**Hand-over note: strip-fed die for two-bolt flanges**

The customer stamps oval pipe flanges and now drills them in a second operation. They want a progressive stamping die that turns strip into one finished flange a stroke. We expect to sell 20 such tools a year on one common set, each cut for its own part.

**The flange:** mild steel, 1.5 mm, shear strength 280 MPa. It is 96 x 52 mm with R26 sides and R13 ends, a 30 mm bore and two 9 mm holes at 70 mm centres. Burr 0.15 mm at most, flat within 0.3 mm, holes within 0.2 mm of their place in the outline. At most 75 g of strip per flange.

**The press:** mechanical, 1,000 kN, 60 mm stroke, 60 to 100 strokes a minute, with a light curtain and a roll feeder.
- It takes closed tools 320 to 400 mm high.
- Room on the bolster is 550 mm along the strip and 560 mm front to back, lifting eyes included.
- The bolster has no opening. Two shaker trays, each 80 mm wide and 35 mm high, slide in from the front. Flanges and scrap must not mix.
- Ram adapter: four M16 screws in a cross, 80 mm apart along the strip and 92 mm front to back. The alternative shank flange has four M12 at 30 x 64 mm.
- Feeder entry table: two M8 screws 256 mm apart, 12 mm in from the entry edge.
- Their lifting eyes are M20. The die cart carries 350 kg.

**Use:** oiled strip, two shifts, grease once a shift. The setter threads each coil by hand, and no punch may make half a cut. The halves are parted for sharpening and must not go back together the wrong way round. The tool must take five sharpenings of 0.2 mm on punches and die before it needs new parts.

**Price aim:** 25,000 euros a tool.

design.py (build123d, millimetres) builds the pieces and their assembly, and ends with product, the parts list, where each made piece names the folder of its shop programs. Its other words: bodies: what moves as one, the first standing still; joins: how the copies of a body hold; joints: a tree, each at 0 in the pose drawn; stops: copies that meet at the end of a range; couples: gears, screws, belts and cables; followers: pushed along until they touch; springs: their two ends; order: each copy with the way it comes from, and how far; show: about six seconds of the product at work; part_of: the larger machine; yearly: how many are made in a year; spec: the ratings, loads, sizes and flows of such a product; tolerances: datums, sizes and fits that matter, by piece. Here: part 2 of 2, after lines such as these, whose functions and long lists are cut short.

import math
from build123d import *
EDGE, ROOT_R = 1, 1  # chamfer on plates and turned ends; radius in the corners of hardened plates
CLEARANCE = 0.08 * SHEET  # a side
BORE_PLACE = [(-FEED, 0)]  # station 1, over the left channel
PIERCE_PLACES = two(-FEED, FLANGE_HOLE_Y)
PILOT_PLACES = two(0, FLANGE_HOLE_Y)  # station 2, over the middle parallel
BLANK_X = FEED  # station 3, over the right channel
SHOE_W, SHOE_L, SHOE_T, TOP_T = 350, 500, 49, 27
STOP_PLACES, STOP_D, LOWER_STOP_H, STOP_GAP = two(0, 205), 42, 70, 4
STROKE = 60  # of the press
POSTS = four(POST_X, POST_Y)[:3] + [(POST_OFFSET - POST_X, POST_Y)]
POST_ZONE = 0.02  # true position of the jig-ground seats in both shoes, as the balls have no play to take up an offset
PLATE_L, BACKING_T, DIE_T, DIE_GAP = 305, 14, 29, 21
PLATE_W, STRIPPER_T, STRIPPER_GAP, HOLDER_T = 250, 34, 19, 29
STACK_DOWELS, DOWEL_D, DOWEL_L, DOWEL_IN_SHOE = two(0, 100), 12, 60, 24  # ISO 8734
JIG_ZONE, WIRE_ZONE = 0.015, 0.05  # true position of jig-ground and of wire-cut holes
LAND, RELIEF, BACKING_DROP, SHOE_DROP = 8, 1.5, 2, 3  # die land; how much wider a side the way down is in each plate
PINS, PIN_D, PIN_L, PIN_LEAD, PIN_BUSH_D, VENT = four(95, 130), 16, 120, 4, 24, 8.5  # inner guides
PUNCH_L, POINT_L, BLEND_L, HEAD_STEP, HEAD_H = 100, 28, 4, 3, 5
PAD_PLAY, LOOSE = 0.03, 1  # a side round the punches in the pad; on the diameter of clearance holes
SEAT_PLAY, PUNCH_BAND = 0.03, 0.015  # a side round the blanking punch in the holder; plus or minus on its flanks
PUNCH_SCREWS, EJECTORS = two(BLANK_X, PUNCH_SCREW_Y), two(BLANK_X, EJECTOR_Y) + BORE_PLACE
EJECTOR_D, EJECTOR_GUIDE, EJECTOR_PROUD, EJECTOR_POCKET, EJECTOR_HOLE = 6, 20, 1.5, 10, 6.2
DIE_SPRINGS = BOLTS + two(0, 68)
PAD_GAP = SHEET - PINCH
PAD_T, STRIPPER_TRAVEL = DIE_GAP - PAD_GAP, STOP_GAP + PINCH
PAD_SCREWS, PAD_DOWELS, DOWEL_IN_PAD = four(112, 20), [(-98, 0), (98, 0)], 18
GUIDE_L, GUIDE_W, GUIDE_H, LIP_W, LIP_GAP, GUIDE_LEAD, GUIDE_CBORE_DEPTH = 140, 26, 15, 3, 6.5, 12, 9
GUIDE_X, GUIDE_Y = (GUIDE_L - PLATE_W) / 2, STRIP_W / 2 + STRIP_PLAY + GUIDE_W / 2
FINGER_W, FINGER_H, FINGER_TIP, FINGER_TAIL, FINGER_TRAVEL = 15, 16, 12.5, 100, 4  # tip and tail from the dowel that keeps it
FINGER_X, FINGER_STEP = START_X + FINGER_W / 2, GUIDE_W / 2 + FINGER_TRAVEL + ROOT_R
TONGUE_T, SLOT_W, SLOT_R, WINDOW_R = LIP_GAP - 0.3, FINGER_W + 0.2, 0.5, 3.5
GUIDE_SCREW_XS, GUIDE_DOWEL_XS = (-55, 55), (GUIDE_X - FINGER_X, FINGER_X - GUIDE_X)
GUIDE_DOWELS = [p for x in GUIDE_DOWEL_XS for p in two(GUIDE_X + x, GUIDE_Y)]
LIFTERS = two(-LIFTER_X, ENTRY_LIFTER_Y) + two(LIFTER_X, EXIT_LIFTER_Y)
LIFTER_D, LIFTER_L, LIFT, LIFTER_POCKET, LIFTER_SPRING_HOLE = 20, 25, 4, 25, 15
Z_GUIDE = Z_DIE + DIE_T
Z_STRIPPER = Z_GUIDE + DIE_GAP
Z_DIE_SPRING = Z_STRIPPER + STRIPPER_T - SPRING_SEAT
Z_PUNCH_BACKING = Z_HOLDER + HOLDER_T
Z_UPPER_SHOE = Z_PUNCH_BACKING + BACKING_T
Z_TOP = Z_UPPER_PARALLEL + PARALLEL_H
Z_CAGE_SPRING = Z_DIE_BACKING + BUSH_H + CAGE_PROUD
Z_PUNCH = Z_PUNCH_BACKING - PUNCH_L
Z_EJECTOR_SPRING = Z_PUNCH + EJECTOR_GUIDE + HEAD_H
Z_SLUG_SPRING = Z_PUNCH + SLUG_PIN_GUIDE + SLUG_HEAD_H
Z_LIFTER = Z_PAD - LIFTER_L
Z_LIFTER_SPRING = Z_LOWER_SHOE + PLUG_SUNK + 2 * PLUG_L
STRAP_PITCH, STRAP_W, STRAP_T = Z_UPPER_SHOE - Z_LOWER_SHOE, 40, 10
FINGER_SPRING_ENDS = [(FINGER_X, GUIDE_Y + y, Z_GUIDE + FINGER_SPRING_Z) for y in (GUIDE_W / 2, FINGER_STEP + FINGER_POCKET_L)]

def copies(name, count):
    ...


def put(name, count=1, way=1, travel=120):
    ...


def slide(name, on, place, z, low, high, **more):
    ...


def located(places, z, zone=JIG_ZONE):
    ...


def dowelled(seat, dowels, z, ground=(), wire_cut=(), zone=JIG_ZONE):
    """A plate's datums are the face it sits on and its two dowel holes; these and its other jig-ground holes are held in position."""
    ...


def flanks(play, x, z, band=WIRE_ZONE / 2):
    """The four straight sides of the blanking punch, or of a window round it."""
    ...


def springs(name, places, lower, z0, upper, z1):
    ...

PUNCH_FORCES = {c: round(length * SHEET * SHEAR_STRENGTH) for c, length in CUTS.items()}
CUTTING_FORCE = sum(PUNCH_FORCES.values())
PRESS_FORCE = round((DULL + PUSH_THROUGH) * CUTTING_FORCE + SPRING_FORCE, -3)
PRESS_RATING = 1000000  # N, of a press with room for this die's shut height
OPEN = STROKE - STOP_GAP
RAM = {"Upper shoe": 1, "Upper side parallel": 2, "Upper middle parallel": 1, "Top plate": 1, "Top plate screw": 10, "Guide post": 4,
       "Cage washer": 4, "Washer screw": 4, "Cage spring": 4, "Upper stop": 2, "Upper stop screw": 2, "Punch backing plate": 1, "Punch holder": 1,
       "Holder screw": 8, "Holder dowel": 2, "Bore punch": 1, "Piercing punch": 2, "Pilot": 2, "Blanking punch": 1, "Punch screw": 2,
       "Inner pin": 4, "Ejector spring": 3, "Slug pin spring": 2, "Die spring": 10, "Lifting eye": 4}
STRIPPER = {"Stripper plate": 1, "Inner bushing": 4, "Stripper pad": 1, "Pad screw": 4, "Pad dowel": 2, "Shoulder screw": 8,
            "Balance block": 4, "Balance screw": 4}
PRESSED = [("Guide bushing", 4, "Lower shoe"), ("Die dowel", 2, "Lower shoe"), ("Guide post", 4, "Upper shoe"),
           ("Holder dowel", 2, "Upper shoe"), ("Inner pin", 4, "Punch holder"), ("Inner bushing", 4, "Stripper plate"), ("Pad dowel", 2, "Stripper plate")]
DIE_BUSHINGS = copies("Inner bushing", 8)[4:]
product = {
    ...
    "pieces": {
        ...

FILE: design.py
        **{name: {"bought": f"ISO4762 {size}", "finish": "blackened steel"} for name, size in {
            "Lower parallel screw": "M12x50", "Lower stop screw": "M12x50", "Upper stop screw": "M12x50", "Top plate screw": "M12x70",
            "Die screw": "M10x50", "Holder screw": "M10x50", "Guide screw": "M8x65", "Pad screw": "M8x20", "Washer screw": "M8x20",
            "Balance screw": "M8x20", "Punch screw": "M8x30", "Strap screw": "M12x30"}.items()},
        **{name: {"bought": "ISO4026 M16x16", "finish": "blackened steel"} for name in ("Spring plug", "Lock plug")},
    },
    "bodies": {
        "lower half": ["Lower shoe-1"],
        "upper half": [c for name, count in RAM.items() for c in copies(name, count)],
        "stripper": [c for name, count in STRIPPER.items() for c in copies(name, count)],
        **{f"cage {k}": [f"Ball cage-{k}"] for k in range(1, 5)},
        **{f"lifter {k}": [f"Lifter-{k}"] for k in range(1, 5)},
        **{f"ejector {k}": [f"Ejector-{k}"] for k in (1, 2, 3)},
        **{f"slug pin {k}": [f"Slug pin-{k}"] for k in (1, 2)},
        "start stop": ["Start stop-1"],
    },
    "joins": [[c, f"{seat}-1", "press"] for name, count, seat in PRESSED for c in copies(name, count)]
             + [[c, "Die plate-1", "press"] for c in DIE_BUSHINGS]
             + [[c, guide, "press"] for c, guide in zip(copies("Guide dowel", 4), 2 * ["Strip guide-1", "Rear strip guide-1"])],
    "joints": [
        # The press's ram drives the upper half and ends its stroke; out of the press it lifts right off
        slide("upper half", "lower half", POSTS[0], Z_GUIDE, -STOP_GAP, OPEN, comes_out=True),
        slide("stripper", "upper half", PINS[0], Z_STRIPPER, 0, STRIPPER_TRAVEL),
        *[slide(f"cage {k}", "lower half", p, Z_GUIDE, -STOP_GAP / 2, OPEN / 2) for k, p in enumerate(POSTS, 1)],
        *[slide(f"lifter {k}", "lower half", p, Z_GUIDE, -PAD_GAP, LIFT - PAD_GAP) for k, p in enumerate(LIFTERS, 1)],
        # The strip pushes the ejectors in until they are flush; their springs push them out
        *[slide(f"ejector {k}", "upper half", p, Z_PUNCH, 0, EJECTOR_PROUD, holds_by="load") for k, p in enumerate(EJECTORS, 1)],
        *[slide(f"slug pin {k}", "upper half", p, Z_PUNCH, 0, EJECTOR_PROUD, holds_by="load") for k, p in enumerate(PIERCE_PLACES, 1)],
        slide("start stop", "lower half", (FINGER_X, GUIDE_Y), Z_GUIDE + TONGUE_T / 2, 0, FINGER_TRAVEL, axis=[0, -1, 0]),
    ],
    "stops": [
        {"joint": "upper half", "at": -STOP_GAP, "between": ["Upper stop-1", "Lower stop-1"]},
        {"joint": "stripper", "at": 0, "between": ["Shoulder screw-1", "Upper shoe-1"]},
        *[{"joint": f"lifter {k}", "at": LIFT - PAD_GAP, "between": [f"Lifter-{k}", "Die plate-1"]} for k in range(1, 5)],
        *[{"joint": f"ejector {k}", "at": 0, "between": [f"Ejector-{k}", "Blanking punch-1"]} for k in (1, 2)],
        {"joint": "ejector 3", "at": 0, "between": ["Ejector-3", "Bore punch-1"]},
        *[{"joint": f"slug pin {k}", "at": 0, "between": [f"Slug pin-{k}", f"Piercing punch-{k}"]} for k in (1, 2)],
        *[{"joint": "start stop", "at": end, "between": ["Start stop-1", "Guide dowel-4"]} for end in (0, FINGER_TRAVEL)],
    ],
    # A cage travels half as far as its post because its balls roll, without teeth
    "couples": [{"follows": f"cage {k}", "drive": "upper half", "ratio": 0.5, "between": [f"Ball cage-{k}", f"Guide post-{k}"]} for k in range(1, 5)],
    # With no strip in the die, the stripper lands on its balance blocks and the lifters bear on the pad
    "followers": [
        {"joint": "stripper", "between": ["Balance block-1", "Die plate-1"], "toward": -1},
        *[{"joint": f"lifter {k}", "between": [f"Lifter-{k}", "Stripper pad-1"], "toward": 1} for k in range(1, 5)],
    ],
    "springs": [
        *springs("Die spring", DIE_SPRINGS, "stripper", Z_DIE_SPRING, "upper half", Z_UPPER_SHOE),
        *springs("Cage spring", POSTS, "cage {}", Z_CAGE_SPRING, "upper half", Z_UPPER_SHOE),
        *springs("Lifter spring", LIFTERS, "lifter {}", Z_LIFTER, "lower half", Z_LIFTER_SPRING),
        *springs("Ejector spring", EJECTORS, "ejector {}", Z_EJECTOR_SPRING, "upper half", Z_PUNCH_BACKING),
        *springs("Slug pin spring", PIERCE_PLACES, "slug pin {}", Z_SLUG_SPRING, "upper half", Z_PUNCH_BACKING),
        {"copy": "Start stop spring-1", "from": ["lower half", FINGER_SPRING_ENDS[0]], "to": ["start stop", FINGER_SPRING_ENDS[1]]},
    ],
    "order": [
        {"put": ["Lower shoe-1"]}, put("Guide bushing", 4), put("Lower stop", 2), put("Lower stop screw", 2, -1),
        put("Lower side parallel", 2, -1), put("Lower middle parallel", 1, -1), put("Lower parallel screw", 10, -1),
        put("Die dowel", 2), put("Die backing plate"),
        {"group": "die", "steps": [{"put": ["Die plate-1"]}, {"put": DIE_BUSHINGS, "from": [0, 0, 1], "travel": 40}, put("Lifter", 4, -1)]},
        {"put": ["@die"], "from": [0, 0, 1], "travel": 120},
        put("Die screw", 8), put("Start stop"), {"put": ["Start stop spring-1"], "from": [0, -1, 0], "travel": 30},
        put("Strip guide"), put("Rear strip guide"), put("Guide dowel", 4), put("Guide screw", 4),
        put("Lifter spring", 4, -1), put("Spring plug", 4, -1), put("Lock plug", 4, -1),
        {"group": "upper", "steps": [
            {"put": ["Upper shoe-1"]}, put("Guide post", 4, -1), put("Holder dowel", 2, -1), put("Upper stop", 2, -1, 200), put("Upper stop screw", 2),
            {"group": "punches", "steps": [
                {"put": ["Punch holder-1"]}, put("Inner pin", 4, 1, 130), put("Bore punch"), put("Piercing punch", 2), put("Pilot", 2),
                put("Blanking punch", 1, -1), put("Ejector", 3), put("Ejector spring", 3), put("Slug pin", 2), put("Slug pin spring", 2),
                put("Punch backing plate"), put("Punch screw", 2)]},
            {"put": ["@punches"], "from": [0, 0, -1], "travel": 200},
            put("Holder screw", 8, -1, 200), put("Die spring", 10, -1, 200),
            {"group": "stripper unit", "steps": [
                {"put": ["Stripper plate-1"]}, put("Inner bushing", 4), put("Pad dowel", 2, -1), put("Stripper pad", 1, -1), put("Pad screw", 4, -1),
                put("Balance block", 4, -1), put("Balance screw", 4, -1)]},
            {"put": ["@stripper unit"], "from": [0, 0, -1], "travel": 150},
            put("Shoulder screw", 8, 1, 150), put("Cage spring", 4, -1, 200), put("Ball cage", 4, -1, 150), put("Cage washer", 4, -1),
            put("Washer screw", 4, -1), put("Upper side parallel", 2), put("Upper middle parallel"), put("Top plate"), put("Top plate screw", 10),
            {"put": copies("Lifting eye", 2), "from": [1, 0, 0], "travel": 40},
            {"put": copies("Lifting eye", 4)[2:], "from": [-1, 0, 0], "travel": 40}]},
        {"put": ["@upper"], "from": [0, 0, 1], "travel": 150},
        {"put": ["Strap-1"], "from": [0, -1, 0], "travel": 40}, {"put": copies("Strap screw", 2), "from": [0, -1, 0], "travel": 40},
        {"put": ["Strap-2"], "from": [0, 1, 0], "travel": 40}, {"put": copies("Strap screw", 4)[2:], "from": [0, 1, 0], "travel": 40},
    ],
    "tolerances": {
        "Lower shoe": dowelled(SHOE_T, STACK_DOWELS, SHOE_T / 2, POSTS, zone=POST_ZONE),
        "Upper shoe": dowelled(0, STACK_DOWELS, SHOE_T / 2, POSTS, zone=POST_ZONE),
        "Die plate": dowelled(0, STACK_DOWELS, DIE_T / 2, PINS, flanks(CLEARANCE, BLANK_X, DIE_T - LAND / 2)
                              + located(GUIDE_DOWELS + BORE_PLACE + PIERCE_PLACES + PILOT_PLACES, DIE_T - LAND / 2, WIRE_ZONE)),
        **{name: dowelled(0, [(x, 0) for x in GUIDE_DOWEL_XS], GUIDE_H - EDGE) for name in ("Strip guide", "Rear strip guide")},
        "Punch holder": dowelled(HOLDER_T, STACK_DOWELS, HOLDER_T / 2, PINS, flanks(SEAT_PLAY, BLANK_X, HOLDER_T / 2)),
        "Blanking punch": {"features": flanks(0, 0, PUNCH_L - HOLDER_T / 2, PUNCH_BAND)},
        "Stripper plate": dowelled(0, PAD_DOWELS, STRIPPER_T / 2, PINS),
        "Stripper pad": dowelled(PAD_T, PAD_DOWELS, PAD_T / 2, BORE_PLACE + PIERCE_PLACES + PILOT_PLACES, flanks(PAD_PLAY, BLANK_X, PAD_T / 2)),
    },
    "spec": {
        "size": [None, SHOE_L + 2 * (STRAP_T + 12), Z_TOP + TOP_T],  # over the straps' M12 heads
        "grams": 296500,
        "mates": [["Top plate-1", "M16"], ["Top plate-1", "M12"], ["Upper shoe-1", "M12"], ["Lower shoe-1", "M20"], ["Lower shoe-1", "M8"]],
        "work": [{"drive": "upper half", "by": "motor", "out": "upper half", "travel": STROKE, "newtons": PRESS_FORCE, "rated": PRESS_RATING}],
        "loads": [*[{"on": c, "newtons": PUNCH_FORCES[c], "way": [0, 0, 1]} for c in ("Blanking punch-1", "Piercing punch-1")],
                  {"on": "Die plate-1", "newtons": CUTTING_FORCE, "way": [0, 0, -1]}],
    },
    "show": [{"move": {joint: to}, "seconds": s} for joint, to, s in (
        ("upper half", OPEN, 1), ("start stop", FINGER_TRAVEL, 0.4), ("start stop", 0, 0.3),
        *2 * [("upper half", -STOP_GAP, 0.9), ("upper half", OPEN, 0.9)], ("upper half", 0, 0.8))],
}
